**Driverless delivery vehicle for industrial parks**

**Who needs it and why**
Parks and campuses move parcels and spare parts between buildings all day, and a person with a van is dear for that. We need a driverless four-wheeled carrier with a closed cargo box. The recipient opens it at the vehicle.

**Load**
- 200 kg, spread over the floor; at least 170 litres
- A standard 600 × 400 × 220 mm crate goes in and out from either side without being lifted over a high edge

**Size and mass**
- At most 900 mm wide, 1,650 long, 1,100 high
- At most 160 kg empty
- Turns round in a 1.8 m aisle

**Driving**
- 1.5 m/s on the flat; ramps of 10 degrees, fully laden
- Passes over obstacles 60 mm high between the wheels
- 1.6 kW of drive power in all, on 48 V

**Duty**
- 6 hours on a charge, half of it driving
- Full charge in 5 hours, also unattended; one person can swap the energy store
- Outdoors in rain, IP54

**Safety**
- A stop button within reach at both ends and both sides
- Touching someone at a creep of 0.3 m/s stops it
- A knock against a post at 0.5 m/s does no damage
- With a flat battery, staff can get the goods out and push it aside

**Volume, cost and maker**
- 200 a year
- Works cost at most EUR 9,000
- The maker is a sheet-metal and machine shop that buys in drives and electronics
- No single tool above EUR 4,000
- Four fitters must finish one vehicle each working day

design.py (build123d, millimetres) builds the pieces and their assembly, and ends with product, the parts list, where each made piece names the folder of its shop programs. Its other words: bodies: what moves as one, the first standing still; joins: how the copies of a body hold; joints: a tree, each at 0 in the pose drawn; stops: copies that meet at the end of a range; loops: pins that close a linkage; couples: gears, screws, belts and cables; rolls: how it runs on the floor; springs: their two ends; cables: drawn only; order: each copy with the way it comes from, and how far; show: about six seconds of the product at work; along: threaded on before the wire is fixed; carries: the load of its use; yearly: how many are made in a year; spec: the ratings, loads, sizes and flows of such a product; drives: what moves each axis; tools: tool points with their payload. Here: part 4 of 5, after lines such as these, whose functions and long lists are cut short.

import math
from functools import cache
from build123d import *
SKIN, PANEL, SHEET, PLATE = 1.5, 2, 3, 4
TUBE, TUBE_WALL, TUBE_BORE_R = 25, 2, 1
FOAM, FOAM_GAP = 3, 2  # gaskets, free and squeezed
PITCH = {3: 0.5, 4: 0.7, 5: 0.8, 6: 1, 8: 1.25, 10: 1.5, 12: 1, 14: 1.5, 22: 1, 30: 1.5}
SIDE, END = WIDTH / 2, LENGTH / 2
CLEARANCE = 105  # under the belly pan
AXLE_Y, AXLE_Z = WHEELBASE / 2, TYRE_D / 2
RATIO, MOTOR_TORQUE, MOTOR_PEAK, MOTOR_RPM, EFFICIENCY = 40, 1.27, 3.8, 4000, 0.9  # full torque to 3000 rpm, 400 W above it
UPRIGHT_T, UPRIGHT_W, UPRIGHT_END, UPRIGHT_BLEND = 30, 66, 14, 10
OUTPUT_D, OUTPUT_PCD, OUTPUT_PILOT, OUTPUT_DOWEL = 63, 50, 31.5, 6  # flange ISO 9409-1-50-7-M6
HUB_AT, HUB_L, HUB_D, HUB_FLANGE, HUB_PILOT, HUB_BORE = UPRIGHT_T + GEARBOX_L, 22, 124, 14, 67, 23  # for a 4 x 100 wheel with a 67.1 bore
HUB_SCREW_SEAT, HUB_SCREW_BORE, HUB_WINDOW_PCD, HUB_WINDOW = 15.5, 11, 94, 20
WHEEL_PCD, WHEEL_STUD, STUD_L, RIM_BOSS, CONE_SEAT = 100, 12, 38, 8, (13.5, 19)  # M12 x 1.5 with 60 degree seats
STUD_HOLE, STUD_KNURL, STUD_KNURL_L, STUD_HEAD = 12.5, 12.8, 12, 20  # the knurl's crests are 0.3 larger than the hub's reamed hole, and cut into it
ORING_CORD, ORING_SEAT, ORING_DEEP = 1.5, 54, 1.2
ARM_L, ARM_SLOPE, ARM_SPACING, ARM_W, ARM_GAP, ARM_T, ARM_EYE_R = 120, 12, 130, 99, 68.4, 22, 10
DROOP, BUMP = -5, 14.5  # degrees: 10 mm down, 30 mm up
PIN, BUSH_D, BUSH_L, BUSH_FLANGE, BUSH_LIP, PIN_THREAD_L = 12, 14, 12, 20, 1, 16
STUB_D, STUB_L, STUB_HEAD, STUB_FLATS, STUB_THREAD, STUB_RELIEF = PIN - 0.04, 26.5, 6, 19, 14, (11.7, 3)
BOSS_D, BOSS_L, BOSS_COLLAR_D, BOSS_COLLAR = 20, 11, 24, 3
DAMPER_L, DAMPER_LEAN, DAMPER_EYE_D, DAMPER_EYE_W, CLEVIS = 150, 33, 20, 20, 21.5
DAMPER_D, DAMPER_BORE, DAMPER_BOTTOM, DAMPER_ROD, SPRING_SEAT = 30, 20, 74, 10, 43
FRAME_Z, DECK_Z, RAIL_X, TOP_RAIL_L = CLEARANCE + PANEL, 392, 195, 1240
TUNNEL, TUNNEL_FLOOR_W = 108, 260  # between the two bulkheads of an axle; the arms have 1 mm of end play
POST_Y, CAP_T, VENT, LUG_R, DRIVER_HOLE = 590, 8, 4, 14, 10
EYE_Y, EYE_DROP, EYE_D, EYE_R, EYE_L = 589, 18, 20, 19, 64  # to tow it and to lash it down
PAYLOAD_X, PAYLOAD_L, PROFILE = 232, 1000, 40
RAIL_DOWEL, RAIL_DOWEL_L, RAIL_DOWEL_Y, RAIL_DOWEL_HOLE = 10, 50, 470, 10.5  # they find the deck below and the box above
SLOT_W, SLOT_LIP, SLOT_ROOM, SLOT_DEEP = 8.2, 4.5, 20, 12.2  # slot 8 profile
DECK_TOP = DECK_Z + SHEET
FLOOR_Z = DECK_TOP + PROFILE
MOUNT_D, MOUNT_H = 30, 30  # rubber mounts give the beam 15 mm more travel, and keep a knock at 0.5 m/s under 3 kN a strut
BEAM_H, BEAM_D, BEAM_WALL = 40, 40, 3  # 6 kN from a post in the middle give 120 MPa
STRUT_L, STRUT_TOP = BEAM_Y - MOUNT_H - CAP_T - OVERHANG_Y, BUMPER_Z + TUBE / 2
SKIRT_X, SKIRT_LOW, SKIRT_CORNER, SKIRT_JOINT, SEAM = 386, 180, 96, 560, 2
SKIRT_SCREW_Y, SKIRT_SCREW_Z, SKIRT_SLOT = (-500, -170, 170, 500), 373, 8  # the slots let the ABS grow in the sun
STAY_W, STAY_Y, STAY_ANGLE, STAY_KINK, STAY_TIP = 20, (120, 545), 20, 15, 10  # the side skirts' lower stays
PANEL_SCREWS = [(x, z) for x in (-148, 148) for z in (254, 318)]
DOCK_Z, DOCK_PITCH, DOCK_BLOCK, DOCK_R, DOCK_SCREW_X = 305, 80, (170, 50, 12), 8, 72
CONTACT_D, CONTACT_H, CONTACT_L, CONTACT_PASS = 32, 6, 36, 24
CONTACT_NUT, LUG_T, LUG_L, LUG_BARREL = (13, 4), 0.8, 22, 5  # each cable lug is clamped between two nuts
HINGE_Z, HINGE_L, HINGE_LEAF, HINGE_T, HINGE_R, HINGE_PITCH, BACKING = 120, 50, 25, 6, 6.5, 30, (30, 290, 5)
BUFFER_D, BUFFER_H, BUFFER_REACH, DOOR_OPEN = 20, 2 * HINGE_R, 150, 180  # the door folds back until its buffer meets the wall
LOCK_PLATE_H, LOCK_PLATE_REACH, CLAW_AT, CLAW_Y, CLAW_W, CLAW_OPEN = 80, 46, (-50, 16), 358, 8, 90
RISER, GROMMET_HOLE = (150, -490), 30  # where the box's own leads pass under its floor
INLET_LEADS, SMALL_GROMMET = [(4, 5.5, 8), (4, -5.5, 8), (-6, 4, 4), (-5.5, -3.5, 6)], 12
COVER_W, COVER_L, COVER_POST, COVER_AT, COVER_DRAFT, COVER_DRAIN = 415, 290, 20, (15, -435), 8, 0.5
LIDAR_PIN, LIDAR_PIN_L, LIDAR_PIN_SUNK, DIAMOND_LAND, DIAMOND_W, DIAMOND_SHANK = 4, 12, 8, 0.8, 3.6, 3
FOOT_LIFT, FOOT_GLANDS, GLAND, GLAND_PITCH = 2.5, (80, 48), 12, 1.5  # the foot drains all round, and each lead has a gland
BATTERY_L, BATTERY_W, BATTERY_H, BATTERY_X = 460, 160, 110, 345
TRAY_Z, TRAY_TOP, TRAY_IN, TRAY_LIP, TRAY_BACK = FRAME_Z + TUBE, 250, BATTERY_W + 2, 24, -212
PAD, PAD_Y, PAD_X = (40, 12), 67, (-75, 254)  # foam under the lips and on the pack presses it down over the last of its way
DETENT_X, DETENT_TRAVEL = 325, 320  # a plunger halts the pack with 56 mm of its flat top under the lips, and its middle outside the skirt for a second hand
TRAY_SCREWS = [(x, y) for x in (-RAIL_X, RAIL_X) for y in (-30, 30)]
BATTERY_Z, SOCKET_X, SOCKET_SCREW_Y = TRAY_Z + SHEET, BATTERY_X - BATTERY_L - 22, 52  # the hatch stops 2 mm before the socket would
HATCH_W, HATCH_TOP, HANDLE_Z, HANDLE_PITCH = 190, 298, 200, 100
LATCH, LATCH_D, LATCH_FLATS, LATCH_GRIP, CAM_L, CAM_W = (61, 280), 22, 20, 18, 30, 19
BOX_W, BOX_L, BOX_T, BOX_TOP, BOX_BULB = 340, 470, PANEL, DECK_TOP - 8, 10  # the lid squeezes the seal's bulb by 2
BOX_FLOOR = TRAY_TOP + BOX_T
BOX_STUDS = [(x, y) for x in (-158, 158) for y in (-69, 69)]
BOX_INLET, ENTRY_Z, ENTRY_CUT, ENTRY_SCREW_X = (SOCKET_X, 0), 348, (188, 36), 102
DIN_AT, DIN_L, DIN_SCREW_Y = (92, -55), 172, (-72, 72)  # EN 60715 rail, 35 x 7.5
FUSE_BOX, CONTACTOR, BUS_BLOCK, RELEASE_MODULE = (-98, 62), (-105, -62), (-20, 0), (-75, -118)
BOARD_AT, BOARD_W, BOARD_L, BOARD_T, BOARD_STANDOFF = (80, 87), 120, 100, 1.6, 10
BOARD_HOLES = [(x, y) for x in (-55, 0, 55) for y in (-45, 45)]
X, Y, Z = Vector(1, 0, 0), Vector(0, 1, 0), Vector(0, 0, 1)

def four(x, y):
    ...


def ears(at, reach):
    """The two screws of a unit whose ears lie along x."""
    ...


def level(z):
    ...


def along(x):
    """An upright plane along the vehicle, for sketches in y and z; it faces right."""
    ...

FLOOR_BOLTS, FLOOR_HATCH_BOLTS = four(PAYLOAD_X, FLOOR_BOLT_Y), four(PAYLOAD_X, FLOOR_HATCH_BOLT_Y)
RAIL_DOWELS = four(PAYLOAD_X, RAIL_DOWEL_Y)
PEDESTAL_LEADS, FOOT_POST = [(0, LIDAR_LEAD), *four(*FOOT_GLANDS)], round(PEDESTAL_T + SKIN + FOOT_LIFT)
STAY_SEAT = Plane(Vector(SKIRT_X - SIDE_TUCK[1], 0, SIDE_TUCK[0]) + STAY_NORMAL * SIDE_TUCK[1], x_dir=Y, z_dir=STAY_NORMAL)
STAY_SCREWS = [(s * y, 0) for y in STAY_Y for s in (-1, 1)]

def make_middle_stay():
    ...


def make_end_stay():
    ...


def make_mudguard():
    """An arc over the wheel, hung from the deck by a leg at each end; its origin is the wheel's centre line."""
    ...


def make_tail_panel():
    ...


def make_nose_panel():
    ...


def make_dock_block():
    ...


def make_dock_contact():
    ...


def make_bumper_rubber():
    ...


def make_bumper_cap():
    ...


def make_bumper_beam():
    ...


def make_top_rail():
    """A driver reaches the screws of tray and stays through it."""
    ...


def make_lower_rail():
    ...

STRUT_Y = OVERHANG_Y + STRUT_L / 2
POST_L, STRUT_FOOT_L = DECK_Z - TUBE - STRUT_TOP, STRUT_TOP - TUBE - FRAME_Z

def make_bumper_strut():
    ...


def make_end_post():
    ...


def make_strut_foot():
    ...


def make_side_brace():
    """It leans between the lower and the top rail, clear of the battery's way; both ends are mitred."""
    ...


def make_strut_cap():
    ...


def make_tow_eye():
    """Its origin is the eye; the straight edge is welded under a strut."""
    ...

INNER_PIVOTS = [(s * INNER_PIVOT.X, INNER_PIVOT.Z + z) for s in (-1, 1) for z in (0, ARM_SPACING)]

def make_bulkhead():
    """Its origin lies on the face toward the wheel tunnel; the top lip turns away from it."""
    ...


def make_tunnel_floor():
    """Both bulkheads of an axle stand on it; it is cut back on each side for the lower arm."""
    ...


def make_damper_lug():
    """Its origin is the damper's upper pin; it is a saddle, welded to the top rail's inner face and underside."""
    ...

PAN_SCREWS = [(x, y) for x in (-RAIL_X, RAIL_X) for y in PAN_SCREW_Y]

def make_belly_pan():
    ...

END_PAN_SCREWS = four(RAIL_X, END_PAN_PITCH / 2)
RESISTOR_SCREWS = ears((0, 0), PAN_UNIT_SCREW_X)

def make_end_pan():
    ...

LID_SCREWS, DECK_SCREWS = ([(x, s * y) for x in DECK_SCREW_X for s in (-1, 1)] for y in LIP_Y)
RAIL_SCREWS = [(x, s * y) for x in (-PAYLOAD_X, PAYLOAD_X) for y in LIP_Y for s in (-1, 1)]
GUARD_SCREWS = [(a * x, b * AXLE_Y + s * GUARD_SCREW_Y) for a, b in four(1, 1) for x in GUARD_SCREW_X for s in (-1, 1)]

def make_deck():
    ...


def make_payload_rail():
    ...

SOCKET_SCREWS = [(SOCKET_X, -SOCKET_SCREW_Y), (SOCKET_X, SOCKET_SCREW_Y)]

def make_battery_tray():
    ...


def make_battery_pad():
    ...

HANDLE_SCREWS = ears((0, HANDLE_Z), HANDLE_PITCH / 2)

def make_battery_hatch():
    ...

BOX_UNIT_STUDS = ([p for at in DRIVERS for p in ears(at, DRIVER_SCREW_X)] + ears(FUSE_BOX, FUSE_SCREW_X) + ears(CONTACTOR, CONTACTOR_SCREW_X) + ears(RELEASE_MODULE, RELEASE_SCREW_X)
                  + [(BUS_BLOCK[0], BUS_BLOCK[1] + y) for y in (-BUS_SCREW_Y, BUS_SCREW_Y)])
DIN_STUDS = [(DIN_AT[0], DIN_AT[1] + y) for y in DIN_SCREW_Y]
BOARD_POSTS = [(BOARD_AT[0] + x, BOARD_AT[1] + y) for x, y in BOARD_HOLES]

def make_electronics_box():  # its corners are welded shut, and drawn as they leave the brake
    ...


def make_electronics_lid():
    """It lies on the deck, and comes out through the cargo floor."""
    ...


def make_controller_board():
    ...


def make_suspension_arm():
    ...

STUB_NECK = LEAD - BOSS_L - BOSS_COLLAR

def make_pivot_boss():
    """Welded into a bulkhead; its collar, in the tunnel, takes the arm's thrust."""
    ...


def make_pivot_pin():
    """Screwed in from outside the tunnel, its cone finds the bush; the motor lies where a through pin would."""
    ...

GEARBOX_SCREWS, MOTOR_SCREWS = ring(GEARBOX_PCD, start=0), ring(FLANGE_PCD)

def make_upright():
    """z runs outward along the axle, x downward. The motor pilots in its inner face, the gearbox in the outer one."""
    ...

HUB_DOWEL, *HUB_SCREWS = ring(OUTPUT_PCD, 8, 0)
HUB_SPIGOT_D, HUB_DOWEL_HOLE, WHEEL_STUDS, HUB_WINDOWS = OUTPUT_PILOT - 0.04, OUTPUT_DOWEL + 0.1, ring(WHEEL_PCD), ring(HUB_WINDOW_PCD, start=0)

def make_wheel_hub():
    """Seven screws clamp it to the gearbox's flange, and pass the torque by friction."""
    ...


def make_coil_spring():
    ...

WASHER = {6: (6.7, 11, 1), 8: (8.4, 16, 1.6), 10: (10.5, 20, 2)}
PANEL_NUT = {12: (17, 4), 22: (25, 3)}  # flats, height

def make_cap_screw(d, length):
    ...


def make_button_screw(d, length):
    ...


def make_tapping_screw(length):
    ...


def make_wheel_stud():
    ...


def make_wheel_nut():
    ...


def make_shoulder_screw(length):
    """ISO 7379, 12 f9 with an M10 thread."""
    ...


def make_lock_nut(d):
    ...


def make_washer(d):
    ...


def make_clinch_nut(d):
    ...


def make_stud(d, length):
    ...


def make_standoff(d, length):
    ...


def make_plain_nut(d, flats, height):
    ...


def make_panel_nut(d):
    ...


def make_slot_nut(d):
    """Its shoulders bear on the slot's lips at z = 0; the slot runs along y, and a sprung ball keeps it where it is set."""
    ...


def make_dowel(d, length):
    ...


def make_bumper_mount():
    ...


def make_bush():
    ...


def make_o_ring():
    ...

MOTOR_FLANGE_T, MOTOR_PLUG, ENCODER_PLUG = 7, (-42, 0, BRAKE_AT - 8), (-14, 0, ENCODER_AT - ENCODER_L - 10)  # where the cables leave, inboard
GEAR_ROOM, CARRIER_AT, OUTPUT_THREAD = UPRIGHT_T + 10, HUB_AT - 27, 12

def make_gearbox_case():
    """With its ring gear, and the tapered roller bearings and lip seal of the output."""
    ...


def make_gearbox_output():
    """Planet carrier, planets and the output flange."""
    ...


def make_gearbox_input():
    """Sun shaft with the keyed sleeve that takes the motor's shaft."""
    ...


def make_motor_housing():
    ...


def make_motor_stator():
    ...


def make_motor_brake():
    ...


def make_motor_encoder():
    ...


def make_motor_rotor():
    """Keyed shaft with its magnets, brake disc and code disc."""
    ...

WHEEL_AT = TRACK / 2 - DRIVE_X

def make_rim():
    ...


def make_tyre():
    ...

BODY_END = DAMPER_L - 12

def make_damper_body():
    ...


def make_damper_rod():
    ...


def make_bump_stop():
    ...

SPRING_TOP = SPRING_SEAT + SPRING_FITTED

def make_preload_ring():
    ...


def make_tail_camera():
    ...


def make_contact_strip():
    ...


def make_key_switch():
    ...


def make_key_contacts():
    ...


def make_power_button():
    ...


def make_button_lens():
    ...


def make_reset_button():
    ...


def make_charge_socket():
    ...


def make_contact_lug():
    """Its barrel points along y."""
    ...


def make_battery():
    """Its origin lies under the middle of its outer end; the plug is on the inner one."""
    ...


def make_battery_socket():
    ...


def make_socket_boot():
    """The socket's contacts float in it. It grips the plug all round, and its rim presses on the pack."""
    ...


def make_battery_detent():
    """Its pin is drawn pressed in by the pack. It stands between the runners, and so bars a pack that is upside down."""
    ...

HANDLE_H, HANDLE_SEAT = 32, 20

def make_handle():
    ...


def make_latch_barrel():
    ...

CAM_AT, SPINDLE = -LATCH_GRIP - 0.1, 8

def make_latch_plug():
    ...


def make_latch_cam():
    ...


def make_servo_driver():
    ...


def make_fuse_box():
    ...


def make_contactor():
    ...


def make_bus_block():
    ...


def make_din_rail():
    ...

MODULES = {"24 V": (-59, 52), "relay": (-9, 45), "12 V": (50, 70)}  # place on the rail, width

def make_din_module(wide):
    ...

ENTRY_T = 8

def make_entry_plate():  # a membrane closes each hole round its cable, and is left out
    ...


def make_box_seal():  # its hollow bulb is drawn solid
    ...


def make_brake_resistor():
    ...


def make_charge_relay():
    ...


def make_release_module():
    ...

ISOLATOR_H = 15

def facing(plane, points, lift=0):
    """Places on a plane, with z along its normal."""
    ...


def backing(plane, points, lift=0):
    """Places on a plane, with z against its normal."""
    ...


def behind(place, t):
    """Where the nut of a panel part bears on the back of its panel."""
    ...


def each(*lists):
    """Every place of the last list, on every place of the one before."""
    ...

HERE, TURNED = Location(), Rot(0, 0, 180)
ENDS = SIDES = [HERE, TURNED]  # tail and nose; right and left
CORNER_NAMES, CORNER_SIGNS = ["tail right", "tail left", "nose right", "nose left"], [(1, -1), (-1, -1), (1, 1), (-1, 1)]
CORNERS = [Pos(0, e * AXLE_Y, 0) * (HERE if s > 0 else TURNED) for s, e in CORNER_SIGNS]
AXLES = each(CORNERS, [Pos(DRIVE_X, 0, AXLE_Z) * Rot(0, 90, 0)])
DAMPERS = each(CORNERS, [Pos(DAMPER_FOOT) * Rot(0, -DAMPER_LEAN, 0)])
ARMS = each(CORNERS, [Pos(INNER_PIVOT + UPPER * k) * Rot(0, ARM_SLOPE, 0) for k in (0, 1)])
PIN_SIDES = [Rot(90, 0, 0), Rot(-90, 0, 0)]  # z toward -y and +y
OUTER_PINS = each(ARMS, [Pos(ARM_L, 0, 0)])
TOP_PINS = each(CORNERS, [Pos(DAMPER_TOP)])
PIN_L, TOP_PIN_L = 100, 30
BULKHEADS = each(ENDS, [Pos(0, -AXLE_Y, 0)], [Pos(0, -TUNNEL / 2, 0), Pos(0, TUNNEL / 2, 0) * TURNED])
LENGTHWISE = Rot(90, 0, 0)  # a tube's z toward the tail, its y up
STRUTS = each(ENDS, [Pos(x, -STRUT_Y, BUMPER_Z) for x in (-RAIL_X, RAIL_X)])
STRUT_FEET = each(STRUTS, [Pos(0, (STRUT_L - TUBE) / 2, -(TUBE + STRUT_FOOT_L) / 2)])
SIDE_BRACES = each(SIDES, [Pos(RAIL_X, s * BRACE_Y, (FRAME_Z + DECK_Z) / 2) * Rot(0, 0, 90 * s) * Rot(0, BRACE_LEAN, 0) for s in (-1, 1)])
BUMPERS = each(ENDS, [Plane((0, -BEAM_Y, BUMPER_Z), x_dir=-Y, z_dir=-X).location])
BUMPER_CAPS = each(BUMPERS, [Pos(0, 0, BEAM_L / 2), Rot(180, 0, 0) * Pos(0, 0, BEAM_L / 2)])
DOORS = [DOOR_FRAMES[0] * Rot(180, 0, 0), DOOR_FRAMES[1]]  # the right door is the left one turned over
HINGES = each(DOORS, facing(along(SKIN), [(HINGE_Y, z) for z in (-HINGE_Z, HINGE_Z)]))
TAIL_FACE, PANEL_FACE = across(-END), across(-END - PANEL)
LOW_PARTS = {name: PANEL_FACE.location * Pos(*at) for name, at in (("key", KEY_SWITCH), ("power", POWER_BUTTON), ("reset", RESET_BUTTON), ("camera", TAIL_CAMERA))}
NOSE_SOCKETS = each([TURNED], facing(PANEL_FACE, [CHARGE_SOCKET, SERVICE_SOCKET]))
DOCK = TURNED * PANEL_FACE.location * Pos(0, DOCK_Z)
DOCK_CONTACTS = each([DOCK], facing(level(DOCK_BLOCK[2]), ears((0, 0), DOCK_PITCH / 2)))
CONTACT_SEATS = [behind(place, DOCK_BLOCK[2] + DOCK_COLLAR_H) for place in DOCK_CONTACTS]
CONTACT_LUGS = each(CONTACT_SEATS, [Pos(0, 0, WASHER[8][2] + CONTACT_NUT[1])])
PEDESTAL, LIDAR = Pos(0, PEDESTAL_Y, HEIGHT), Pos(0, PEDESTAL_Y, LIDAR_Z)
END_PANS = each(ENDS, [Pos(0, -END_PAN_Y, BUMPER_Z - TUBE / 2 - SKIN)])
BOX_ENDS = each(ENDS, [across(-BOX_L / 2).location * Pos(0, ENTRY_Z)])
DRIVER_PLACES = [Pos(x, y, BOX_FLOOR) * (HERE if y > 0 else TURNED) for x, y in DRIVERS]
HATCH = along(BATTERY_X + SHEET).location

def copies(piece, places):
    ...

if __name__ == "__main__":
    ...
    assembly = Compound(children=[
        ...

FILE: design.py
        *copies(make_tapping_screw(13), each(SIDES, facing(along(SKIRT_X), [(y, SKIRT_SCREW_Z) for y in SKIRT_SCREW_Y]))),  # Skirt screw
        *copies(make_middle_stay(), each(SIDES, facing(Plane.XY, [(0, -STAY_Y[0]), (0, STAY_Y[0])]))),  # Middle stay
        *copies(make_end_stay(), each(SIDES, facing(Plane.XY, [(0, -STAY_Y[1]), (0, STAY_Y[1])]))),  # End stay
        *copies(make_tapping_screw(9.5), facing(level(TRAY_Z + SHEET), four(RAIL_X, STAY_Y[0])) + facing(level(STRUT_TOP + SHEET), four(RAIL_X, STAY_Y[1]))),  # Stay screw
        *copies(make_tapping_screw(13), each(SIDES, facing(STAY_SEAT, STAY_SCREWS))),  # Lower skirt screw
        *copies(make_mudguard(), each(CORNERS, [Pos(0, 0, AXLE_Z)])),  # Mudguard
        *copies(make_tapping_screw(9.5), backing(level(DECK_Z - SKIN), GUARD_SCREWS)),  # Mudguard screw
        *copies(make_tail_panel(), [Pos(0, -END, 0)]),  # Tail panel
        *copies(make_nose_panel(), [TURNED * Pos(0, -END, 0)]),  # Nose panel
        *copies(make_tapping_screw(13), each(ENDS, facing(PANEL_FACE, PANEL_SCREWS))),  # Panel screw
        *copies(make_key_switch(), [LOW_PARTS["key"]]),  # Key switch
        *copies(make_key_contacts(), [LOW_PARTS["key"]]),  # Key contacts
        *copies(make_power_button(), [LOW_PARTS["power"]]),  # Power button
        *copies(make_button_lens(), [LOW_PARTS["power"]]),  # Button lens
        *copies(make_tail_camera(), [LOW_PARTS["camera"]]),  # Tail camera
        *copies(make_charge_socket(), NOSE_SOCKETS[:1]),  # Charge socket
        *copies(make_charge_socket(), NOSE_SOCKETS[1:]),  # Service socket
        *copies(make_panel_nut(22), [behind(place, PANEL) for place in (LOW_PARTS["key"], LOW_PARTS["power"], *NOSE_SOCKETS)]),  # Switch nut
        *copies(make_reset_button(), [LOW_PARTS["reset"]]),  # Reset button
        *copies(make_panel_nut(12), [behind(LOW_PARTS[name], PANEL) for name in ("reset", "camera")]),  # Reset nut
        *copies(make_dock_block(), [DOCK]),  # Dock block
        *copies(make_dock_contact(), DOCK_CONTACTS),  # Dock contact
        *copies(make_washer(8), CONTACT_SEATS),  # Contact washer
        *copies(make_plain_nut(8, *CONTACT_NUT), each(CONTACT_SEATS, [Pos(0, 0, WASHER[8][2])])),  # Contact seat nut
        *copies(make_contact_lug(), CONTACT_LUGS),  # Contact lug
        *copies(make_lock_nut(8), each(CONTACT_LUGS, [Pos(0, 0, LUG_T)])),  # Contact nut
        *copies(make_clinch_nut(4), each([DOCK], backing(level(-PANEL), ears((0, 0), DOCK_SCREW_X)))),  # Dock nut
        *copies(make_button_screw(4, 20), each([DOCK], facing(level(DOCK_BLOCK[2]), ears((0, 0), DOCK_SCREW_X)))),  # Dock screw
        *copies(make_bumper_beam(), each(BUMPERS, [Pos(BEAM_D / 2, 0, 0)])),  # Bumper beam
        *copies(make_bumper_mount(), each(BUMPERS, facing(along(-MOUNT_H), [(0, -RAIL_X), (0, RAIL_X)]))),  # Bumper mount
        *copies(make_cap_screw(8, 12), each(BUMPERS, facing(along(BEAM_WALL), [(0, -RAIL_X), (0, RAIL_X)]))),  # Bumper bolt
        *copies(make_contact_strip(), BUMPERS),  # Contact strip
        *copies(make_bumper_rubber(), BUMPERS),  # Bumper rubber
        *copies(make_bumper_cap(), BUMPER_CAPS),  # Bumper cap

        *copies(make_bulkhead(), BULKHEADS),  # Bulkhead
        *copies(make_pivot_boss(), each(BULKHEADS, backing(Plane.XZ, INNER_PIVOTS))),  # Pivot boss
        *copies(make_tunnel_floor(), each(ENDS, [Pos(0, -AXLE_Y, CLEARANCE)])),  # Tunnel floor
        *copies(make_top_rail(), each(SIDES, [Pos(RAIL_X, 0, DECK_Z - TUBE / 2) * LENGTHWISE])),  # Top rail
        *copies(make_lower_rail(), each(SIDES, [Pos(RAIL_X, 0, FRAME_Z + TUBE / 2) * LENGTHWISE])),  # Lower rail
        *copies(make_bumper_strut(), each(STRUTS, [LENGTHWISE])),  # Bumper strut
        *copies(make_strut_foot(), STRUT_FEET),  # Strut foot
        *copies(make_side_brace(), SIDE_BRACES),  # Side brace
        *copies(make_strut_cap(), each(STRUTS, [LENGTHWISE * Pos(0, 0, STRUT_L / 2)])),  # Strut cap
        *copies(make_end_post(), each(STRUTS, [Pos(0, STRUT_Y - POST_Y, (TUBE + POST_L) / 2)])),  # End post
        *copies(make_tow_eye(), each(STRUTS, facing(along(-PLATE / 2), [(STRUT_Y - EYE_Y, -TUBE / 2 - EYE_DROP)]))),  # Tow eye
        *copies(make_damper_lug(), each(TOP_PINS, [Pos(0, y, 0) * LENGTHWISE for y in (-CLEVIS / 2, CLEVIS / 2 + PLATE)])),  # Damper lug
        *copies(make_belly_pan(), [Pos(0, 0, CLEARANCE)]),  # Belly pan
        *copies(make_end_pan(), END_PANS),  # End pan
        *copies(make_tapping_screw(9.5), backing(level(CLEARANCE), PAN_SCREWS) + each(END_PANS, backing(Plane.XY, END_PAN_SCREWS))),  # Pan screw
        *copies(make_clinch_nut(4), each(END_PANS, backing(Plane.XY, RESISTOR_SCREWS))),  # Pan nut
        *copies(make_brake_resistor(), [END_PANS[0] * Pos(0, 0, SKIN)]),  # Brake resistor
        *copies(make_charge_relay(), [END_PANS[1] * Pos(0, 0, SKIN)]),  # Charge relay
        *copies(make_cap_screw(4, 8), each(END_PANS, facing(level(SKIN + SHEET), RESISTOR_SCREWS))),  # Resistor screw
        *copies(make_deck(), [HERE]),  # Deck
        *copies(make_button_screw(4, 8), facing(level(DECK_TOP), DECK_SCREWS)),  # Deck screw
        *copies(make_electronics_lid(), [Pos(0, 0, DECK_TOP)]),  # Electronics lid
        *copies(make_button_screw(4, 10), facing(level(DECK_TOP + PANEL), LID_SCREWS)),  # Lid screw
        *copies(make_payload_rail(), each(SIDES, [Pos(PAYLOAD_X, 0, DECK_TOP + PROFILE / 2) * LENGTHWISE])),  # Payload rail
        *copies(make_slot_nut(6), backing(level(DECK_TOP + SLOT_LIP), RAIL_SCREWS)),  # Lower slot nut
        *copies(make_slot_nut(8), facing(level(FLOOR_Z - SLOT_LIP), sorted(FLOOR_BOLTS + FLOOR_HATCH_BOLTS))),  # Upper slot nut
        *copies(make_cap_screw(6, 18), backing(level(DECK_Z - PLATE), RAIL_SCREWS)),  # Rail screw
        *copies(make_dowel(RAIL_DOWEL, RAIL_DOWEL_L), facing(level(DECK_Z - 1), RAIL_DOWELS)),  # Rail dowel

        *copies(make_battery_tray(), [HERE]),  # Battery tray
        *copies(make_tapping_screw(9.5), facing(level(BATTERY_Z), TRAY_SCREWS)),  # Tray screw
        *copies(make_clinch_nut(5), backing(level(TRAY_Z), SOCKET_SCREWS)),  # Tray nut
        *copies(make_stud(5, 15), facing(level(TRAY_TOP - SHEET), BOX_STUDS)),  # Tray stud
        *copies(make_battery_socket(), [Pos(SOCKET_X, 0, BATTERY_Z)]),  # Battery socket
        *copies(make_socket_boot(), [Pos(SOCKET_X, 0, BATTERY_Z)]),  # Socket boot
        *copies(make_battery_detent(), [Pos(DETENT_X, 0, BATTERY_Z + 5)]),  # Battery detent
        *copies(make_plain_nut(10, 16, 5), [Pos(DETENT_X, 0, BATTERY_Z), behind(Pos(DETENT_X, 0, BATTERY_Z), SHEET)]),  # Detent nut
        *copies(make_battery_pad(), [Pos(x, s * PAD_Y, z) for x, z in zip(PAD_X, (TRAY_TOP - SHEET - FOAM, BATTERY_Z + BATTERY_H)) for s in (-1, 1)]),  # Battery pad
        *copies(make_cap_screw(5, 10), facing(level(BATTERY_Z + 5), SOCKET_SCREWS)),  # Socket screw
        *copies(make_battery(), [Pos(BATTERY_X, 0, BATTERY_Z)]),  # Battery
        *copies(make_battery_hatch(), [Pos(BATTERY_X, 0, 0)]),  # Battery hatch
        *copies(make_handle(), [HATCH * Pos(0, HANDLE_Z)]),  # Handle
        *copies(make_cap_screw(5, 30), each([HATCH], facing(level(HANDLE_SEAT), HANDLE_SCREWS))),  # Handle screw
        *copies(make_latch_barrel(), [HATCH * Pos(*LATCH)]),  # Latch barrel
        *copies(make_latch_plug(), [HATCH * Pos(*LATCH)]),  # Latch plug
        *copies(make_latch_cam(), [HATCH * Pos(*LATCH)]),  # Latch cam
        *copies(make_cap_screw(6, 10), [behind(HATCH * Pos(*LATCH), PLATE - CAM_AT)]),  # Cam screw
        *copies(make_plain_nut(LATCH_D, 27, 3), [behind(HATCH * Pos(*LATCH), SHEET)]),  # Latch nut
        *copies(make_electronics_box(), [HERE]),  # Electronics box
        *copies(make_box_seal(), [HERE]),  # Box seal
        *copies(make_lock_nut(5), facing(level(BOX_FLOOR), BOX_STUDS)),  # Box nut
        *copies(make_entry_plate(), BOX_ENDS),  # Entry plate
        *copies(make_button_screw(4, 12), each(BOX_ENDS, facing(level(ENTRY_T), ears((0, 0), ENTRY_SCREW_X)))),  # Entry screw
        *copies(make_clinch_nut(4), each(BOX_ENDS, backing(level(-BOX_T), ears((0, 0), ENTRY_SCREW_X)))),  # Entry nut
        *copies(make_servo_driver(), DRIVER_PLACES),  # Servo driver
        *copies(make_fuse_box(), [Pos(*FUSE_BOX, BOX_FLOOR)]),  # Fuse box
        *copies(make_contactor(), [Pos(*CONTACTOR, BOX_FLOOR)]),  # Contactor
        *copies(make_release_module(), [Pos(*RELEASE_MODULE, BOX_FLOOR)]),  # Release module
        *copies(make_bus_block(), [Pos(*BUS_BLOCK, BOX_FLOOR) * Rot(0, 0, 90)]),  # Bus block
        *copies(make_stud(4, 12), facing(level(TRAY_TOP), BOX_UNIT_STUDS)),  # Unit stud
        *copies(make_lock_nut(4), facing(level(BOX_FLOOR + SHEET), BOX_UNIT_STUDS)),  # Unit nut
        *copies(make_din_rail(), [Pos(*DIN_AT, BOX_FLOOR)]),  # Mounting rail
        *copies(make_stud(4, 8), facing(level(TRAY_TOP), DIN_STUDS)),  # Mounting rail stud
        *copies(make_plain_nut(4, 7, 3.2), facing(level(BOX_FLOOR + 1), DIN_STUDS)),  # Mounting rail nut
        *copies(make_din_module(MODULES["24 V"][1]), [Pos(DIN_AT[0], DIN_AT[1] + MODULES["24 V"][0], BOX_FLOOR)]),  # Brake converter
        *copies(make_din_module(MODULES["relay"][1]), [Pos(DIN_AT[0], DIN_AT[1] + MODULES["relay"][0], BOX_FLOOR)]),  # Safety relay
        *copies(make_din_module(MODULES["12 V"][1]), [Pos(DIN_AT[0], DIN_AT[1] + MODULES["12 V"][0], BOX_FLOOR)]),  # Logic converter
        *copies(make_standoff(3, BOX_T + BOARD_STANDOFF), facing(level(TRAY_TOP), BOARD_POSTS)),  # Board standoff
        *copies(make_controller_board(), [Pos(*BOARD_AT, BOX_FLOOR + BOARD_STANDOFF)]),  # Controller board
        *copies(make_cap_screw(3, 6), facing(level(BOX_FLOOR + BOARD_STANDOFF + BOARD_T), BOARD_POSTS)),  # Board screw

        *copies(make_suspension_arm(), ARMS),  # Suspension arm
        *copies(make_bush(), each(ARMS, PIN_SIDES, [Pos(0, 0, ARM_W / 2)])),  # Inner bush
        *copies(make_bush(), each(OUTER_PINS, PIN_SIDES, [behind(HERE, -ARM_GAP / 2)])),  # Outer bush
        *copies(make_pivot_pin(), each(ARMS, PIN_SIDES, [Pos(0, 0, TUNNEL / 2 + BOSS_L)])),  # Pivot pin
        *copies(make_shoulder_screw(PIN_L), each(OUTER_PINS, [PIN_SIDES[0] * Pos(0, 0, PIN_L / 2)])),  # Outer pin
        *copies(make_washer(10), each(OUTER_PINS, [PIN_SIDES[1] * Pos(0, 0, PIN_L / 2)])),  # Outer pin washer
        *copies(make_lock_nut(10), each(OUTER_PINS, [PIN_SIDES[1] * Pos(0, 0, PIN_L / 2 + WASHER[10][2])])),  # Outer pin nut
        *copies(make_shoulder_screw(TOP_PIN_L), each(TOP_PINS, [PIN_SIDES[0] * Pos(0, 0, TOP_PIN_L / 2)])),  # Damper pin
        *copies(make_washer(10), each(TOP_PINS, [PIN_SIDES[1] * Pos(0, 0, TOP_PIN_L / 2)])),  # Damper pin washer
        *copies(make_lock_nut(10), each(TOP_PINS, [PIN_SIDES[1] * Pos(0, 0, TOP_PIN_L / 2 + WASHER[10][2])])),  # Damper pin nut
        *copies(make_damper_body(), DAMPERS),  # Damper body
        *copies(make_damper_rod(), DAMPERS),  # Damper rod
        *copies(make_bump_stop(), DAMPERS),  # Bump stop
        *copies(make_preload_ring(), DAMPERS),  # Preload ring
        *copies(make_coil_spring(), each(DAMPERS, [Pos(0, 0, SPRING_SEAT)])),  # Coil spring
        *copies(make_upright(), AXLES),  # Upright
        *copies(make_wheel_hub(), each(AXLES, [Pos(0, 0, HUB_AT)])),  # Wheel hub
        *copies(make_dowel(OUTPUT_DOWEL, 14), each(AXLES, facing(level(HUB_AT - 7), [HUB_DOWEL]))),  # Hub dowel
        *copies(make_cap_screw(6, 25), each(AXLES, facing(level(HUB_AT + HUB_SCREW_SEAT), HUB_SCREWS))),  # Hub screw
        *copies(make_wheel_stud(), each(AXLES, facing(level(HUB_AT), WHEEL_STUDS))),  # Wheel stud
        *copies(make_o_ring(), each(AXLES, [Pos(0, 0, ORING_DEEP / 2)])),  # Flange seal
        *copies(make_gearbox_case(), AXLES),  # Gearbox case
        *copies(make_gearbox_output(), AXLES),  # Gearbox output
        *copies(make_gearbox_input(), AXLES),  # Gearbox input
        *copies(make_cap_screw(6, 40), each(AXLES, backing(Plane.XY, GEARBOX_SCREWS))),  # Gearbox screw
        *copies(make_motor_housing(), AXLES),  # Motor housing
        *copies(make_motor_stator(), AXLES),  # Motor stator
        *copies(make_motor_rotor(), AXLES),  # Motor rotor
        *copies(make_motor_brake(), AXLES),  # Motor brake
        *copies(make_motor_encoder(), AXLES),  # Motor encoder
        *copies(make_cap_screw(5, 16), each(AXLES, backing(level(-MOTOR_FLANGE_T), MOTOR_SCREWS))),  # Motor screw
        *copies(make_rim(), each(AXLES, [Pos(0, 0, WHEEL_AT)])),  # Rim
        *copies(make_tyre(), each(AXLES, [Pos(0, 0, WHEEL_AT)])),  # Tyre
        *copies(make_wheel_nut(), each(AXLES, facing(level(HUB_AT + HUB_FLANGE + RIM_BOSS), WHEEL_STUDS))),  # Wheel nut
    ])


# ---------------------------------------------------------------- pieces

def made(material, finish, *names, **more):
    return {name: {"folder": name.lower().replace(" ", "_"), "material": material, "finish": finish, **more} for name in names}


def standard(size, *names, **more):
    return {name: {"bought": size, **more} for name in names}


def bought(what, material, finish, grams, *threads, **more):
    return {"bought": what, "material": material, "finish": finish, "grams": grams, **({"threads": list(threads)} if threads else {}), **more}


def thread(male, d, z0, z1, at=(0, 0), pitch=None):
    return {"male": male, "d": d, "pitch": pitch or PITCH.get(d, 1), "from": [*at, z0], "to": [*at, z1]}


def shoulder_screw(length, grams):
    return bought(f"shoulder screw ISO 7379 12 x {length} M10", "steel", "zinc steel", grams, thread(True, 10, -length, -length - PIN_THREAD_L))


def panel_nut(d):
    flats, height = PANEL_NUT[d]
    return bought(f"thin panel nut M{d}x1, hexagon {flats}, {height} thick, brass", "brass", "nickel", 4.5, thread(False, d, 0, height))


GREY, ROOF_GREY, GREEN, BLACK, ABS_BLACK = "#777c79 paint", "#b9bcc0 paint", "#a1b362 paint", "black paint", "#141517 plastic"
SHEET_ALLOY, BAR_ALLOY, PROFILE_ALLOY, STEEL = "aluminium 5052-H32", "aluminium 6061-T6", "aluminium 6063-T6", "mild steel S235"
MOTOR = "brushless servo motor 60 mm, 48 V 400 W, 1.27 N m at 3000 rpm, 3.8 N m peak, 4000 rpm at most, IP65, with 24 V spring brake and 2500-line encoder"
GEARBOX = "planetary wheel gearbox 88 mm, two stages, 40:1, 110 N m rated, 180 N m peak, flange output on tapered roller bearings for 4 kN and 300 N m of tilt, IP65"
DAMPER = "coil-over damper 150 mm, 12 mm eyes, with bump stop and preload ring"
WHEEL = "pneumatic wheel 315 x 125 on a 6 inch rim, 4 x 100 with cone seats, 150 kg"
LIDAR_UNIT = "spinning lidar with its brushless motor, 16 channels, powered over Ethernet, 10 W, IP67"
MONITOR = "open-frame touch monitor 14 inch 4:3, 12 V 12 W, IP65 front"
RIGHT_HINGE, LEFT_HINGE = (f"torque hinge 50 x 50, {hand}, 2 N m, with a riveted pin, for M5" for hand in ("right", "left"))
LOCK = "electric rotary latch 12 V 0.8 A with gear motor, status contact, two-channel door switch and release lever for a cable, lets go under 500 N"
STOP_BUTTON = "emergency stop button 22 mm with yellow legend disc, 2 NC, IP65"
KEY = "panel key switch 22 mm, 3 positions (off, run, push), springs back from push; 1 NO shut at run and push, 1 NO shut and 1 NC forced open at push; IP65"
EYEBALL = "wide-angle eyeball Ethernet camera, 2 W, IP67, M12 stud"
CONNECTOR = "sealed blind-mate battery connector, 2 poles 120 A, 2 poles 20 A and 6 signal poles, floating 2 mm, IP67 when mated"
POWER = "panel push button 22 mm, momentary, lit 12 V, IP65"
CAM_LOCK = "quarter-turn latch 22 x 18, key-locking at both ends, with an 8 mm square spindle, 600 N"

# Machine screws and nuts without a nylon insert go in with medium threadlocker, which also seals their threads. Screws, studs
# and plates in the outer skin and in the electronics box are bedded in sealant, and so is the column in the pedestal's foot.
# Neither film is drawn
PIECES = {
    **made(SHEET_ALLOY, GREY, "Tail wall", "Nose wall", "Side wall", "Door", "Cargo floor", "Floor hatch", "Partition", "Bay cover", "Lock plate", "Roof frame", "Pedestal column"),
    **made(PROFILE_ALLOY, GREY, "Door rail", "Door sill", "Lock post", "Hinge post", "Roof beam", "Mast bearer"),
    **made(SHEET_ALLOY, ROOF_GREY, "Tail roof", "Middle roof", "Nose roof"),
    **made(SHEET_ALLOY, GREEN, "Belt"),
    **made(SHEET_ALLOY, BLACK, "Tail panel", "Nose panel", "Battery hatch", "Mudguard", "Belly pan", "End pan", "Middle stay", "End stay"),
    **made(SHEET_ALLOY, "aluminium", "Deck", "Battery tray", "Electronics box", "Electronics lid", "Pedestal plate", "Hinge backing"),
    **made(PROFILE_ALLOY, "aluminium", "Payload rail"),
    **made(BAR_ALLOY, GREY, "Lidar seat"),
    **made(BAR_ALLOY, "aluminium", "Upright"),
    **made(BAR_ALLOY, "black aluminium", "Suspension arm", "Wheel hub"),
    **made(STEEL, BLACK, "Tunnel floor", "Top rail", "Lower rail", "Bumper strut", "Strut foot", "Strut cap", "End post", "Side brace", "Damper lug", "Tow eye"),
    **made(PROFILE_ALLOY, BLACK, "Bumper beam"),
    **made(STEEL, BLACK, "Pivot boss", threads=[thread(False, STUB_THREAD, -BOSS_L, BOSS_COLLAR)]),
    **made("structural steel S355", BLACK, "Bulkhead"),
    **made("alloy steel 42CrMo4", "nickel", "Pivot pin", threads=[thread(True, STUB_THREAD, -STUB_RELIEF[1], STUB_NECK)]),
    **made("spring steel", "red paint", "Coil spring"),
    **made("stainless steel 304", "stainless steel", "Strike"),
    **made("ABS", ABS_BLACK, "End skirt", "Left skirt", "Right skirt"),
    **made("ABS", "#2c2c2e plastic", "Antenna cover"),
    **made("ABS", GREY, "Pedestal foot"),
    **made("rubber EPDM", "#333533 rubber", "Bumper rubber", "Bumper cap"),
    **made("foam", "black rubber", "Roof gasket", "Middle gasket", "Screen gasket", "Battery pad"),
    **made("acetal (POM)", "black plastic", "Dock block"),
    **made("brass C360", "nickel", "Dock contact", threads=[thread(True, 8, -CONTACT_L, -8)]),
    **made("FR4", "green", "Controller board"),

    **standard("CLINCH M4", "Side wall nut", "End wall nut", "Dock nut", "Pan nut", "Floor nut", "Entry nut", "Partition nut", "Roof nut"),
    **standard("CLINCH M5", "Lock plate nut", "Tray nut", "Bearer nut"),
    **standard("STUD M4x16", "Wall stud", finish=GREY),
    **standard("STUD M4x12", "Door stud", finish=GREY),
    **standard("STUD M4x8", "Mounting rail stud"),
    **standard("STUD M4x12", "Unit stud"),
    **standard("STUD M5x15", "Tray stud"),
    **standard(f"STANDOFF M3x{BOX_T + BOARD_STANDOFF}", "Board standoff"),
    **standard(f"STANDOFF M4x{PLATE + FOAM_GAP}", "Roof standoff"),
    **standard(f"STANDOFF M4x{COVER_POST}", "Cover post"),
    **standard(f"STANDOFF M4x{FOOT_POST}", "Foot post"),

    **standard(f"FOOT {BUFFER_D}x{BUFFER_H}", "Door buffer"),
    **standard("ISO4762 M3x6", "Board screw"),
    **standard("ISO4762 M4x8", "Bay screw", "Resistor screw"),
    **standard("ISO4762 M5x10", "Socket screw"),
    **standard("ISO4762 M5x16", "Motor screw", "Mast screw"),
    **standard("ISO4762 M5x25", "Lock screw"),
    **standard("ISO4762 M5x30", "Handle screw"),
    **standard("ISO4762 M6x10", "Cam screw"),
    **standard("ISO4762 M6x18", "Rail screw"),
    **standard("ISO4762 M6x25", "Hub screw", "Lidar screw"),
    **standard("ISO4762 M6x40", "Gearbox screw"),
    **standard("ISO4762 M6x100", "Pedestal screw"),
    **standard("ISO4762 M8x12", "Bumper bolt"),
    **standard("ISO7380 M4x6", "Blanking screw", finish=ROOF_GREY),
    **standard("ISO7380 M4x8", "Belt screw", "Deck screw", "Bay cover screw"),
    **standard("ISO7380 M4x8", "Roof screw", finish=ROOF_GREY),
    **standard("ISO7380 M4x10", "Lid screw", "Foot screw"),
    **standard("ISO7380 M4x10", "Cover screw", finish="blackened steel"),
    **standard("ISO7380 M4x12", "Entry screw"),
    **standard("ISO7380 M4x12", "Well screw", finish=GREY),
    **standard("ISO7380 M4x20", "Dock screw"),
    **standard("ISO7380 M8x16", "Floor bolt", "Floor hatch bolt"),
    **standard("ISO10642 M5x16", "Post screw", "Door screw"),
    **standard("TAPPING 4.2x9.5", "Pan screw", "Tray screw", "Stay screw", "Mudguard screw"),
    **standard("TAPPING 4.2x13", "Belt end screw", "Skirt screw", "Lower skirt screw", "Panel screw", finish="blackened steel"),
    **standard("ISO10511 M4", "Strike nut", "Stud nut", "Computer nut", "Unit nut", "Pull nut", "Well nut"),
    **standard("ISO4032 M4", "Mounting rail nut"),
    **standard("ISO7040 M5", "Box nut"),
    **standard("ISO7040 M6", "Striker nut"),
    **standard("ISO7040 M8", "Contact nut"),
    **standard("ISO7040 M10", "Outer pin nut", "Damper pin nut"),
    **standard("ISO7089 M8", "Floor washer", "Contact washer"),
    **standard("ISO7089 M10", "Outer pin washer", "Damper pin washer"),
    **standard(f"ISO2338 {LIDAR_PIN}x{LIDAR_PIN_L}", "Lidar dowel"),
    "Lidar diamond pin": bought(f"diamond locating pin, head {LIDAR_PIN}, press-fit shank {DIAMOND_SHANK} s6, hardened and ground", "steel", "bright steel", 0.7),
    **standard(f"ISO2338 {OUTPUT_DOWEL}x14", "Hub dowel"),
    **standard(f"ISO2338 {RAIL_DOWEL}x{RAIL_DOWEL_L}", "Rail dowel"),
    **standard("ISO4035 M10", "Detent nut"),
    **standard("ORING 50x1.5", "Flange seal"),
    **{name: panel_nut(22) for name in ("Sonar nut", "Stop nut", "Switch nut", "Socket nut", "Release nut")},
    **{name: panel_nut(12) for name in ("Antenna nut", "Foot nut", "Reset nut")},
    "Latch nut": bought("thin panel nut M22x1.5, hexagon 27, 3 thick, brass", "brass", "nickel", 6, thread(False, LATCH_D, 0, 3, pitch=1.5)),
    "Contact seat nut": bought("thin nut M8, hexagon 13, 4 thick, brass", "brass", "nickel", 3.3, thread(False, 8, 0, CONTACT_NUT[1])),
    "Contact lug": bought("crimp ring lug M8 for 1.5 to 2.5 mm2, tinned copper", "copper", "nickel", 2),
    "Wheel stud": bought(f"knurled press-in wheel stud M12 x 1.5 x {STUD_L}, knurl {STUD_KNURL} for a {STUD_HOLE} hole, class 10.9", "steel", "zinc steel", 44, thread(True, WHEEL_STUD, HUB_FLANGE, STUD_L, pitch=1.5)),
    "Wheel nut": bought("open wheel nut M12 x 1.5, 60 degree cone, hexagon 19", "steel", "zinc steel", 21, thread(False, WHEEL_STUD, -4.7, 12, pitch=1.5)),
    "Outer pin": shoulder_screw(PIN_L, 113),
    "Damper pin": shoulder_screw(TOP_PIN_L, 51),
    **{name: bought("flanged plain bush 12 x 14 x 12, flange 20, plastic", "pa6", "dark grey plastic", 1) for name in ("Inner bush", "Outer bush")},
    "Lower slot nut": bought("T-slot nut with spring ball for profile, slot 8, M6", "mild steel", "zinc steel", 14, thread(False, 6, 1.2, -6.4)),
    "Upper slot nut": bought("T-slot nut with spring ball for profile, slot 8, M8", "mild steel", "zinc steel", 13, thread(False, 8, 1.2, -6.4)),
    "Isolator": bought("rubber buffer mount 15 x 15 M4, two studs 10 mm", "rubber", "black rubber", 8, thread(True, 4, 0, -10), thread(True, 4, ISOLATOR_H, ISOLATOR_H + 10)),
    **{f"{place} grommet": bought(f"membrane grommet for a {hole} mm hole, {t} mm panel", "rubber", "black rubber", grams) for place, hole, t, grams in (
        ("Riser", GROMMET_HOLE, SHEET, 3), ("Inlet", GROMMET_HOLE, BOX_T, 3), ("Partition", SMALL_GROMMET, SKIN, 0.5), ("Release", SMALL_GROMMET, SKIN, 0.5), ("Beam", SMALL_GROMMET, BEAM_WALL, 0.5))},
    **{name: bought("cable gland M12 x 1.5 with sealing ring, for 3 to 6.5 mm, IP68", "pa6", "black plastic", 4, thread(True, GLAND, 0, -8, pitch=GLAND_PITCH)) for name in ("Lidar gland", "Roof gland")},
    "Bumper mount": bought(f"rubber buffer mount {MOUNT_D} x {MOUNT_H} M8, stud and tapped hole, 55 Shore A", "rubber", "black rubber", 48, thread(True, 8, 0, -20), thread(False, 8, MOUNT_H, MOUNT_H - 10)),
    "Door seal": bought("self-adhesive soft EPDM foam seal 10 x 10", "foam", "black rubber", 30),
    "Box seal": bought("push-on EPDM edge seal with a 10 mm top bulb, for 2 mm sheet", "rubber EPDM", "black rubber", 130),
    "Pedestal seal": bought("bonded seal M6, 6.7 x 11 x 1, nitrile", "mild steel", "zinc steel", 0.4),
    "Stud seal": bought("flat sealing washer 12 x 18 x 1, EPDM", "rubber EPDM", "black rubber", 0.2),

    "Motor housing": bought(MOTOR, "aluminium", "black paint", 330),
    "Motor stator": bought(MOTOR, "copper", "copper", 480),
    "Motor rotor": bought(MOTOR, "steel", "bright steel", 380),
    "Motor brake": bought(MOTOR, "steel", "dark grey paint", 350),
    "Motor encoder": bought(MOTOR, "pa6", "black plastic", 60),
    "Gearbox case": bought(GEARBOX, "steel", "aluminium", 1600, *[thread(False, 6, UPRIGHT_T, UPRIGHT_T + OUTPUT_THREAD, at) for at in GEARBOX_SCREWS]),
    "Gearbox output": bought(GEARBOX, "steel", "bright steel", 1100, *[thread(False, 6, HUB_AT, HUB_AT - OUTPUT_THREAD, at) for at in HUB_SCREWS]),
    "Gearbox input": bought(GEARBOX, "steel", "bright steel", 230),
    "Damper body": bought(DAMPER, "aluminium", "black paint", 130, thread(True, DAMPER_D, SPRING_TOP - 20, BODY_END - 4)),
    "Damper rod": bought(DAMPER, "steel", "chrome", 110),
    "Bump stop": bought(DAMPER, "rubber", "black rubber", 6),
    "Preload ring": bought(DAMPER, "aluminium", "aluminium", 14, thread(False, DAMPER_D, SPRING_TOP, SPRING_TOP + 6)),
    "Rim": bought(WHEEL, "aluminium", "dark grey paint", 750),
    "Tyre": bought(WHEEL, "rubber", "#232324 rubber", 1900),

    "Battery": bought("lithium-ion battery pack 48 V 20 Ah with management board, protection, thermistors, key-switched output and a 10 A charge port of its own, 60 A, 130 A peak, IP65", "aluminium", "dark grey paint", 9000,
                      *[{"male": False, "d": 5, "pitch": 0.8, "from": [0, y, z - BATTERY_Z], "to": [-14, y, z - BATTERY_Z]} for y, z in HANDLE_SCREWS]),
    "Battery socket": bought(CONNECTOR, "pa6", "black plastic", 140),
    "Socket boot": bought(CONNECTOR, "silicone", "black rubber", 12),
    "Battery detent": bought("spring plunger M10 x 22, pin, socket, steel, 20 to 35 N", "steel", "blackened steel", 9, thread(True, 10, 0, -22)),
    "Handle": bought("bow handle 100 mm", "pa6", "black plastic", 35),
    "Latch barrel": bought(CAM_LOCK, "zinc", "chrome", 28, thread(True, LATCH_D, 0, -LATCH_GRIP, pitch=1.5)),
    "Latch plug": bought(CAM_LOCK, "zinc", "chrome", 24, thread(False, 6, -LATCH_GRIP - PLATE, 7.9 - LATCH_GRIP)),
    "Latch cam": bought("straight cam 30 x 19 x 4 for a quarter-turn latch", "mild steel", "zinc steel", 21),
    "Servo driver": bought("servo driver 48 V, 20 A rated, 60 A peak, CANopen, with safe torque off, brake output and chopper", "aluminium", "black paint", 280),
    "Fuse box": bought("fuse box 58 V: 80 A main fuse, three 10 A blade fuses and a minus bar", "pa6", "black plastic", 110),
    "Contactor": bought("sealed contactor 48 V 150 A with precharge, 24 V coil", "pa6", "black plastic", 300),
    "Bus block": bought("fused distribution block 58 V 125 A: six ways with 30 A fuses, and a minus bar", "pa6", "blue plastic", 160),
    "Release module": bought("brake release module 24 V 2 A: fuse, terminals for a hold-to-run contact, and a diode for each of four brakes", "pa6", "grey plastic", 50),
    "Mounting rail": bought("top-hat rail EN 60715 35 x 7.5", "mild steel", "zinc steel", 60),
    "Brake converter": bought("rail-mounted DC converter 48 V to 24 V, 60 W, with output diode", "pc", "grey plastic", 200),
    "Logic converter": bought("rail-mounted DC converter 48 V to 12 V, 150 W", "pc", "grey plastic", 330),
    "Safety relay": bought("rail-mounted configurable safety relay 24 V for stop buttons, contact edges, door switches and key, with monitored reset, two separate two-channel outputs and a monitor contact", "pc", "yellow plastic", 220),
    "Entry plate": bought("membrane cable entry plate, 18 cables, IP65, with strain relief", "pa6", "light grey plastic", 70),
    "Body socket": bought("keyed circular panel socket M22, 19 poles, 13 A, IP67", "brass", "nickel", 25, thread(True, 22, 0, -12), thread(True, 20, 4, 12, pitch=1)),
    "Body plug": bought("keyed circular cable plug, 19 poles, 13 A, IP67", "brass", "nickel", 40, thread(False, 20, 4, 12, pitch=1)),
    "Brake resistor": bought("aluminium-housed braking resistor 5 ohm 200 W, IP65", "aluminium", "aluminium", 280),
    "Charge relay": bought("sealed charge relay 60 V 20 A, two inputs, with charger detection and a signal contact", "pa6", "black plastic", 180),
    "Terminal block": bought("fused terminal block, 24 poles, 10 A", "pa6", "grey plastic", 90),
    "Computer": bought("fanless vehicle computer 12 V 25 W with CAN, satellite receiver, LTE modem and inertial unit", "aluminium", "dark grey paint", 1400),
    "Router": bought("Wi-Fi router with an eight-port powered Ethernet switch, 12 V 8 W", "aluminium", "blue paint", 320),
    "Push cradle": bought("snap-in cradle for a 70 x 42 mm battery, two ears for M4", "pa6", "black plastic", 40),
    "Push battery": bought("lithium-ion battery 24 V 2 Ah, 5 A, with protection and a keyed plug for the service socket", "pa6", "yellow plastic", 450),
    "Speaker": bought("weatherproof network speaker 66 mm, 5 W", "pa6", "black plastic", 110),
    "Screen case": bought(MONITOR, "aluminium", "#15143a paint", 1500),
    "Screen glass": bought(MONITOR, "glass", "#a5a4f2 plastic", 450),
    "Glass bed": bought(MONITOR, "rubber", "#15143a rubber", 14),
    "Lidar base": bought(LIDAR_UNIT, "aluminium", "#8f9598 paint", 420, thread(False, 6, 0, 11)),
    "Lidar window": bought(LIDAR_UNIT, "pc", "#10231f plastic", 85),
    "Lidar cap": bought(LIDAR_UNIT, "aluminium", "#55635f paint", 150),
    "Lidar rotor": bought(LIDAR_UNIT, "aluminium", "black paint", 330),
    "Camera": bought(EYEBALL, "aluminium", "black paint", 20, thread(True, 12, 0, -10)),
    "Camera eye": bought(EYEBALL, "aluminium", "black paint", 12),
    "Tail camera": bought("flush fisheye reversing camera M12, USB, 1 W, IP67", "aluminium", "black paint", 15, thread(True, 12, 0, -14)),
    "Depth camera": bought("stereo depth camera, Ethernet, 4 W, IP65", "aluminium", "black paint", 190),
    "Sonar": bought("ultrasonic range sensor M22, 12 V, RS-485, IP67", "pbt", "black plastic", 25, thread(True, 22, 0, -26)),
    "Whip antenna": bought("hinged Wi-Fi whip antenna, M12 stud", "tpe", "black plastic", 20, thread(True, 12, 0, -10)),
    "GNSS antenna": bought("satellite antenna 70 mm, M12 stud", "abs", "white plastic", 90, thread(True, 12, 0, -10)),
    "LTE antenna": bought("LTE block antenna, M12 stud, IP67", "abs", "#1a1a1c plastic", 130, thread(True, 12, 0, -10)),
    "Stub antenna": bought("LTE diversity stub antenna, M12 stud, IP67", "abs", "#1a1a1c plastic", 25, thread(True, 12, 0, -10)),
    "Light strip": bought("self-adhesive LED strip lamp 352 mm, 12 V 3 W, IP67", "pc", "#ee8560 plastic", 35),
    "Contact strip": bought("safety contact strip with 8.2 kohm end resistor", "tpe", "yellow plastic", 70),
    "Stop collar": bought(STOP_BUTTON, "pa6", "yellow plastic", 16, thread(True, 22, 0, -13)),
    "Stop mushroom": bought(STOP_BUTTON, "pa6", "red plastic", 14),
    "Stop contacts": bought(STOP_BUTTON, "pa6", "grey plastic", 28),
    "Stop well": bought("flush mounting well 80 mm for a 22 mm stop button, IP65", "pa6", "yellow plastic", 48),
    "Key switch": bought(KEY, "zinc", "#5c6066 paint", 45, thread(True, 22, 0, -13)),
    "Key contacts": bought(KEY, "pa6", "grey plastic", 38),
    "Power button": bought(POWER, "aluminium", "black paint", 25, thread(True, 22, 0, -16)),
    "Button lens": bought(POWER, "pc", "#b9f0b0 plastic", 3),
    "Reset button": bought("panel push button 12 mm, momentary, IP65", "stainless steel 304", "stainless steel", 8, thread(True, 12, 0, -12)),
    "Charge socket": bought("charging socket 60 V 10 A with cap, M22, IP67", "pa6", "black plastic", 25, thread(True, 22, 0, -16)),
    "Service socket": bought("keyed service socket 24 V 5 A with cap, fuse and diode, M22, IP67", "pa6", "black plastic", 25, thread(True, 22, 0, -16)),
    "Right fixed leaf": bought(RIGHT_HINGE, "zinc", BLACK, 60.1),
    "Right door leaf": bought(RIGHT_HINGE, "zinc", BLACK, 49.2),
    "Right hinge pin": bought(RIGHT_HINGE, "stainless steel 303", "stainless steel", 10.9),
    "Fixed leaf": bought(LEFT_HINGE, "zinc", BLACK, 60.1),
    "Door leaf": bought(LEFT_HINGE, "zinc", BLACK, 49.2),
    "Hinge pin": bought(LEFT_HINGE, "stainless steel 303", "stainless steel", 10.9),
    "Lock case": bought(LOCK, "pa6", "black plastic", 140),
    "Lock claw": bought(LOCK, "steel", "zinc steel", 11),
    "Release lock": bought("key cylinder M22 with a Bowden cable, to release a rotary latch, IP65", "zinc", "chrome", 70, thread(True, 22, 0, -16)),
    "Door pull": bought("recessed pull 34 x 100 with a shut pocket, rear mounted", "pa6", "black plastic", 45),
    "Striker": bought("striker bolt 8 x 21, M6, for a rotary latch", "steel", "zinc steel", 13, thread(True, 6, 0, -12)),
}


# ---------------------------------------------------------------- bodies and joints

def nth(name, *numbers):
    return [f"{name}-{k}" for k in numbers]


def share(names, k=0, per=1):
    """The copies that belong to corner, side or end k, where each has so many of every piece named."""
    return [copy for name in names.split(", ") for copy in nth(name, *range(k * per + 1, (k + 1) * per + 1))]


def xyz(point):
    return [round(v, 3) for v in Vector(point)]


def spot(place, *point):
    return xyz((place * Pos(*point)).position)


def aim(place, way=Z):
    """A direction of a placed piece, in the vehicle's frame."""
    return (place * Pos(way)).position - place.position


def hinge(name, on, moves, place, axis, **more):
    return {"name": name, "type": "hinge", "on": on, "moves": moves, "at": xyz(place.position), "axis": xyz(axis), **more}


def slide(name, on, moves, place, axis, **more):
    return {**hinge(name, on, moves, place, axis, **more), "type": "slide"}


def join(how, these, those):
    """Joins each of these to one of those, shared out evenly."""
    return [[a, those[k * len(those) // len(these)], how] for k, a in enumerate(these)]


MOTOR_PARTS, GEARBOX_PARTS = "Motor housing, Motor stator, Motor brake, Motor encoder", "Gearbox case, Gearbox output, Gearbox input"
HINGE_PARTS = ["Right fixed leaf, Right door leaf, Right hinge pin", "Fixed leaf, Door leaf, Hinge pin"]  # of the right and the left door
WHEEL_TORQUE, WHEEL_PEAK = (int(torque * RATIO * EFFICIENCY) for torque in (MOTOR_TORQUE, MOTOR_PEAK))
BODIES, JOINS, JOINTS, END_STOPS, LOOPS, COUPLES, DRIVES, SPRINGS = {"chassis": []}, [], [], [], [], [], [], []

for k, (corner, (side, _)) in enumerate(zip(CORNER_NAMES, CORNER_SIGNS)):
    lower, upper, upright, wheel, rotor, damper, rod = (f"{corner} {part}" for part in ("lower arm", "upper arm", "upright", "wheel", "rotor", "damper", "damper rod"))
    lift = -side * Y
    for arm, n in ((lower, 2 * k), (upper, 2 * k + 1)):
        BODIES[arm] = share("Suspension arm", n) + share("Inner bush, Outer bush", n, 2)
    BODIES[upright] = (share(f"Upright, Flange seal, Gearbox case, {MOTOR_PARTS}", k) + share("Gearbox screw, Motor screw", k, 4)
                       + share("Outer pin, Outer pin washer, Outer pin nut", k, 2))
    BODIES[wheel] = share("Gearbox output, Hub dowel, Wheel hub, Rim, Tyre", k) + share("Hub screw", k, len(HUB_SCREWS)) + share("Wheel stud, Wheel nut", k, 4)
    BODIES[rotor] = share("Motor rotor, Gearbox input", k)
    BODIES[damper] = share("Damper body, Preload ring, Coil spring", k)
    BODIES[rod] = share("Damper rod, Bump stop", k)
    JOINTS += [hinge(f"{corner} suspension", "chassis", lower, ARMS[2 * k], lift, range=[DROOP, BUMP], holds_by="load"),  # weight against the spring
               hinge(upright, lower, upright, OUTER_PINS[2 * k], lift),
               hinge(upper, "chassis", upper, ARMS[2 * k + 1], lift),
               hinge(damper, "chassis", damper, TOP_PINS[k], lift),
               slide(rod, damper, rod, DAMPERS[k], aim(DAMPERS[k])),
               hinge(wheel, upright, wheel, AXLES[k], -X),
               hinge(rotor, upright, rotor, AXLES[k], -X)]
    LOOPS += [{"between": [body, upright], "at": xyz(OUTER_PINS[2 * k + 1].position), "axis": xyz(Y)} for body in (upper, rod)]
    END_STOPS += [{"joint": f"{corner} suspension", "at": DROOP, "between": share("Damper rod, Damper body", k)},
                  {"joint": f"{corner} suspension", "at": BUMP, "between": share("Bump stop, Damper body", k)}]
    COUPLES.append({"follows": rotor, "drive": wheel, "ratio": RATIO, "between": share("Gearbox input, Gearbox output", k), "unit": True})
    DRIVES.append({"joint": wheel, "by": share("Motor stator, Motor rotor", k), "rated": WHEEL_TORQUE, "peak": WHEEL_PEAK, "speed": 6 * MOTOR_RPM / RATIO, "brake": True})
    SPRINGS.append({"copy": f"Coil spring-{k + 1}", "from": [rod, spot(DAMPERS[k], 0, 0, SPRING_SEAT)], "to": [damper, spot(DAMPERS[k], 0, 0, SPRING_TOP)]})

for k, (side, name) in enumerate(((1, "right"), (-1, "left"))):
    door, lock = f"{name} door", f"{name} lock"
    BODIES[door] = (share("Door, Door pull, Hinge backing, Door buffer, Strike, Striker, Striker nut", k) + share("Strike nut, Pull nut", k, 2) + share("Door screw, Door stud", k, 4)
                    + [share(HINGE_PARTS[k], n)[1] for n in (0, 1)])
    BODIES[lock] = share("Lock claw", k)
    JOINTS += [hinge(lock, "chassis", lock, DOORS[k] * Pos(CLAW_AT[0], CLAW_Y, CLAW_AT[1]), Y, range=[0, CLAW_OPEN]),
               hinge(door, "chassis", door, HINGES[2 * k] * Pos(0, 0, HINGE_R), side * Z, range=[0, DOOR_OPEN], after={lock: CLAW_OPEN}, holds_by=share(HINGE_PARTS[k])[1:])]
    END_STOPS += [{"joint": lock, "at": at, "between": share("Lock claw, Lock case", k)} for at in (0, CLAW_OPEN)]
    END_STOPS += [{"joint": door, "at": 0, "between": share("Door, Door seal", k)}, {"joint": door, "at": DOOR_OPEN, "between": share("Door buffer", k) + share("Nose wall")}]
    DRIVES.append({"joint": lock, "by": share("Lock case, Lock claw", k), "rated": 0.1, "peak": 0.2, "speed": 300, "brake": True})

BODIES["lidar rotor"] = share("Lidar rotor")
BODIES["battery"] = share("Battery, Battery hatch, Handle, Latch barrel, Latch nut") + share("Handle screw", 0, 2) + share("Battery pad", 1, 2)
BODIES["battery latch"] = share("Latch plug, Latch cam, Cam screw")
JOINTS += [hinge("lidar", "chassis", "lidar rotor", LIDAR, Z),
           slide("battery", "chassis", "battery", HATCH * Pos(0, HANDLE_Z), X, range=[0, 500], after={"battery latch": 90}, comes_out=True),
           hinge("battery latch", "battery", "battery latch", HATCH * Pos(*LATCH), -X, range=[0, 90], holds_by=share("Latch plug, Latch barrel"))]
END_STOPS.append({"joint": "battery", "at": 0, "between": share("Battery hatch, Battery tray")})
DRIVES.append({"joint": "lidar", "by": share("Lidar base, Lidar rotor"), "rated": 0.02, "peak": 0.05, "speed": 3600, "brake": False})

BULKHEAD_COPIES, ENDS_WALLS, TOP_RAILS = share("Bulkhead", 0, 4), share("Tail wall, Nose wall"), share("Top rail", 0, 2)
SIDE_WALLS, STRUT_COPIES, DOOR_COPIES = share("Side wall", 0, 2), share("Bumper strut", 0, 4), share("Door", 0, 2)
LOWER_RAILS, TUNNEL_FLOORS = share("Lower rail", 0, 2), share("Tunnel floor", 0, 2)
BOX_INSERTS = share("Unit stud", 0, len(BOX_UNIT_STUDS)) + share("Mounting rail stud", 0, 2) + share("Board standoff", 0, len(BOARD_HOLES))
JOINS += [
    # the steel frame
    *[[a, b, "weld"] for a in BULKHEAD_COPIES for b in TOP_RAILS],
    *[[a, b, "weld"] for a in BULKHEAD_COPIES[1::2] for b in LOWER_RAILS],
    *join("weld", BULKHEAD_COPIES, TUNNEL_FLOORS),
    *join("weld", STRUT_COPIES, BULKHEAD_COPIES[::2]),
    *[j for others in (STRUT_COPIES, BULKHEAD_COPIES[::2], TUNNEL_FLOORS) for j in join("weld", share("Strut foot", 0, 4), others)],
    *[[a, b, "weld"] for a in TUNNEL_FLOORS for b in LOWER_RAILS],
    *[j for rails in (LOWER_RAILS, TOP_RAILS) for j in join("weld", share("Side brace", 0, 4), rails)],
    *join("weld", share("Strut cap", 0, 4), STRUT_COPIES),
    *join("weld", share("End post", 0, 4), STRUT_COPIES),
    *join("weld", share("End post", 0, 4), nth("Top rail", 2, 1, 1, 2)),
    *join("weld", share("Damper lug", 0, 8), 2 * TOP_RAILS),
    *join("weld", share("Pivot boss", 0, 16), BULKHEAD_COPIES),
    *join("weld", share("Tow eye", 0, 4), STRUT_COPIES),
    # the aluminium box
    *[[a, b, "weld"] for a in ENDS_WALLS + SIDE_WALLS for b in share("Cargo floor, Roof frame")],
    *[[a, b, "weld"] for a in ENDS_WALLS for b in SIDE_WALLS],
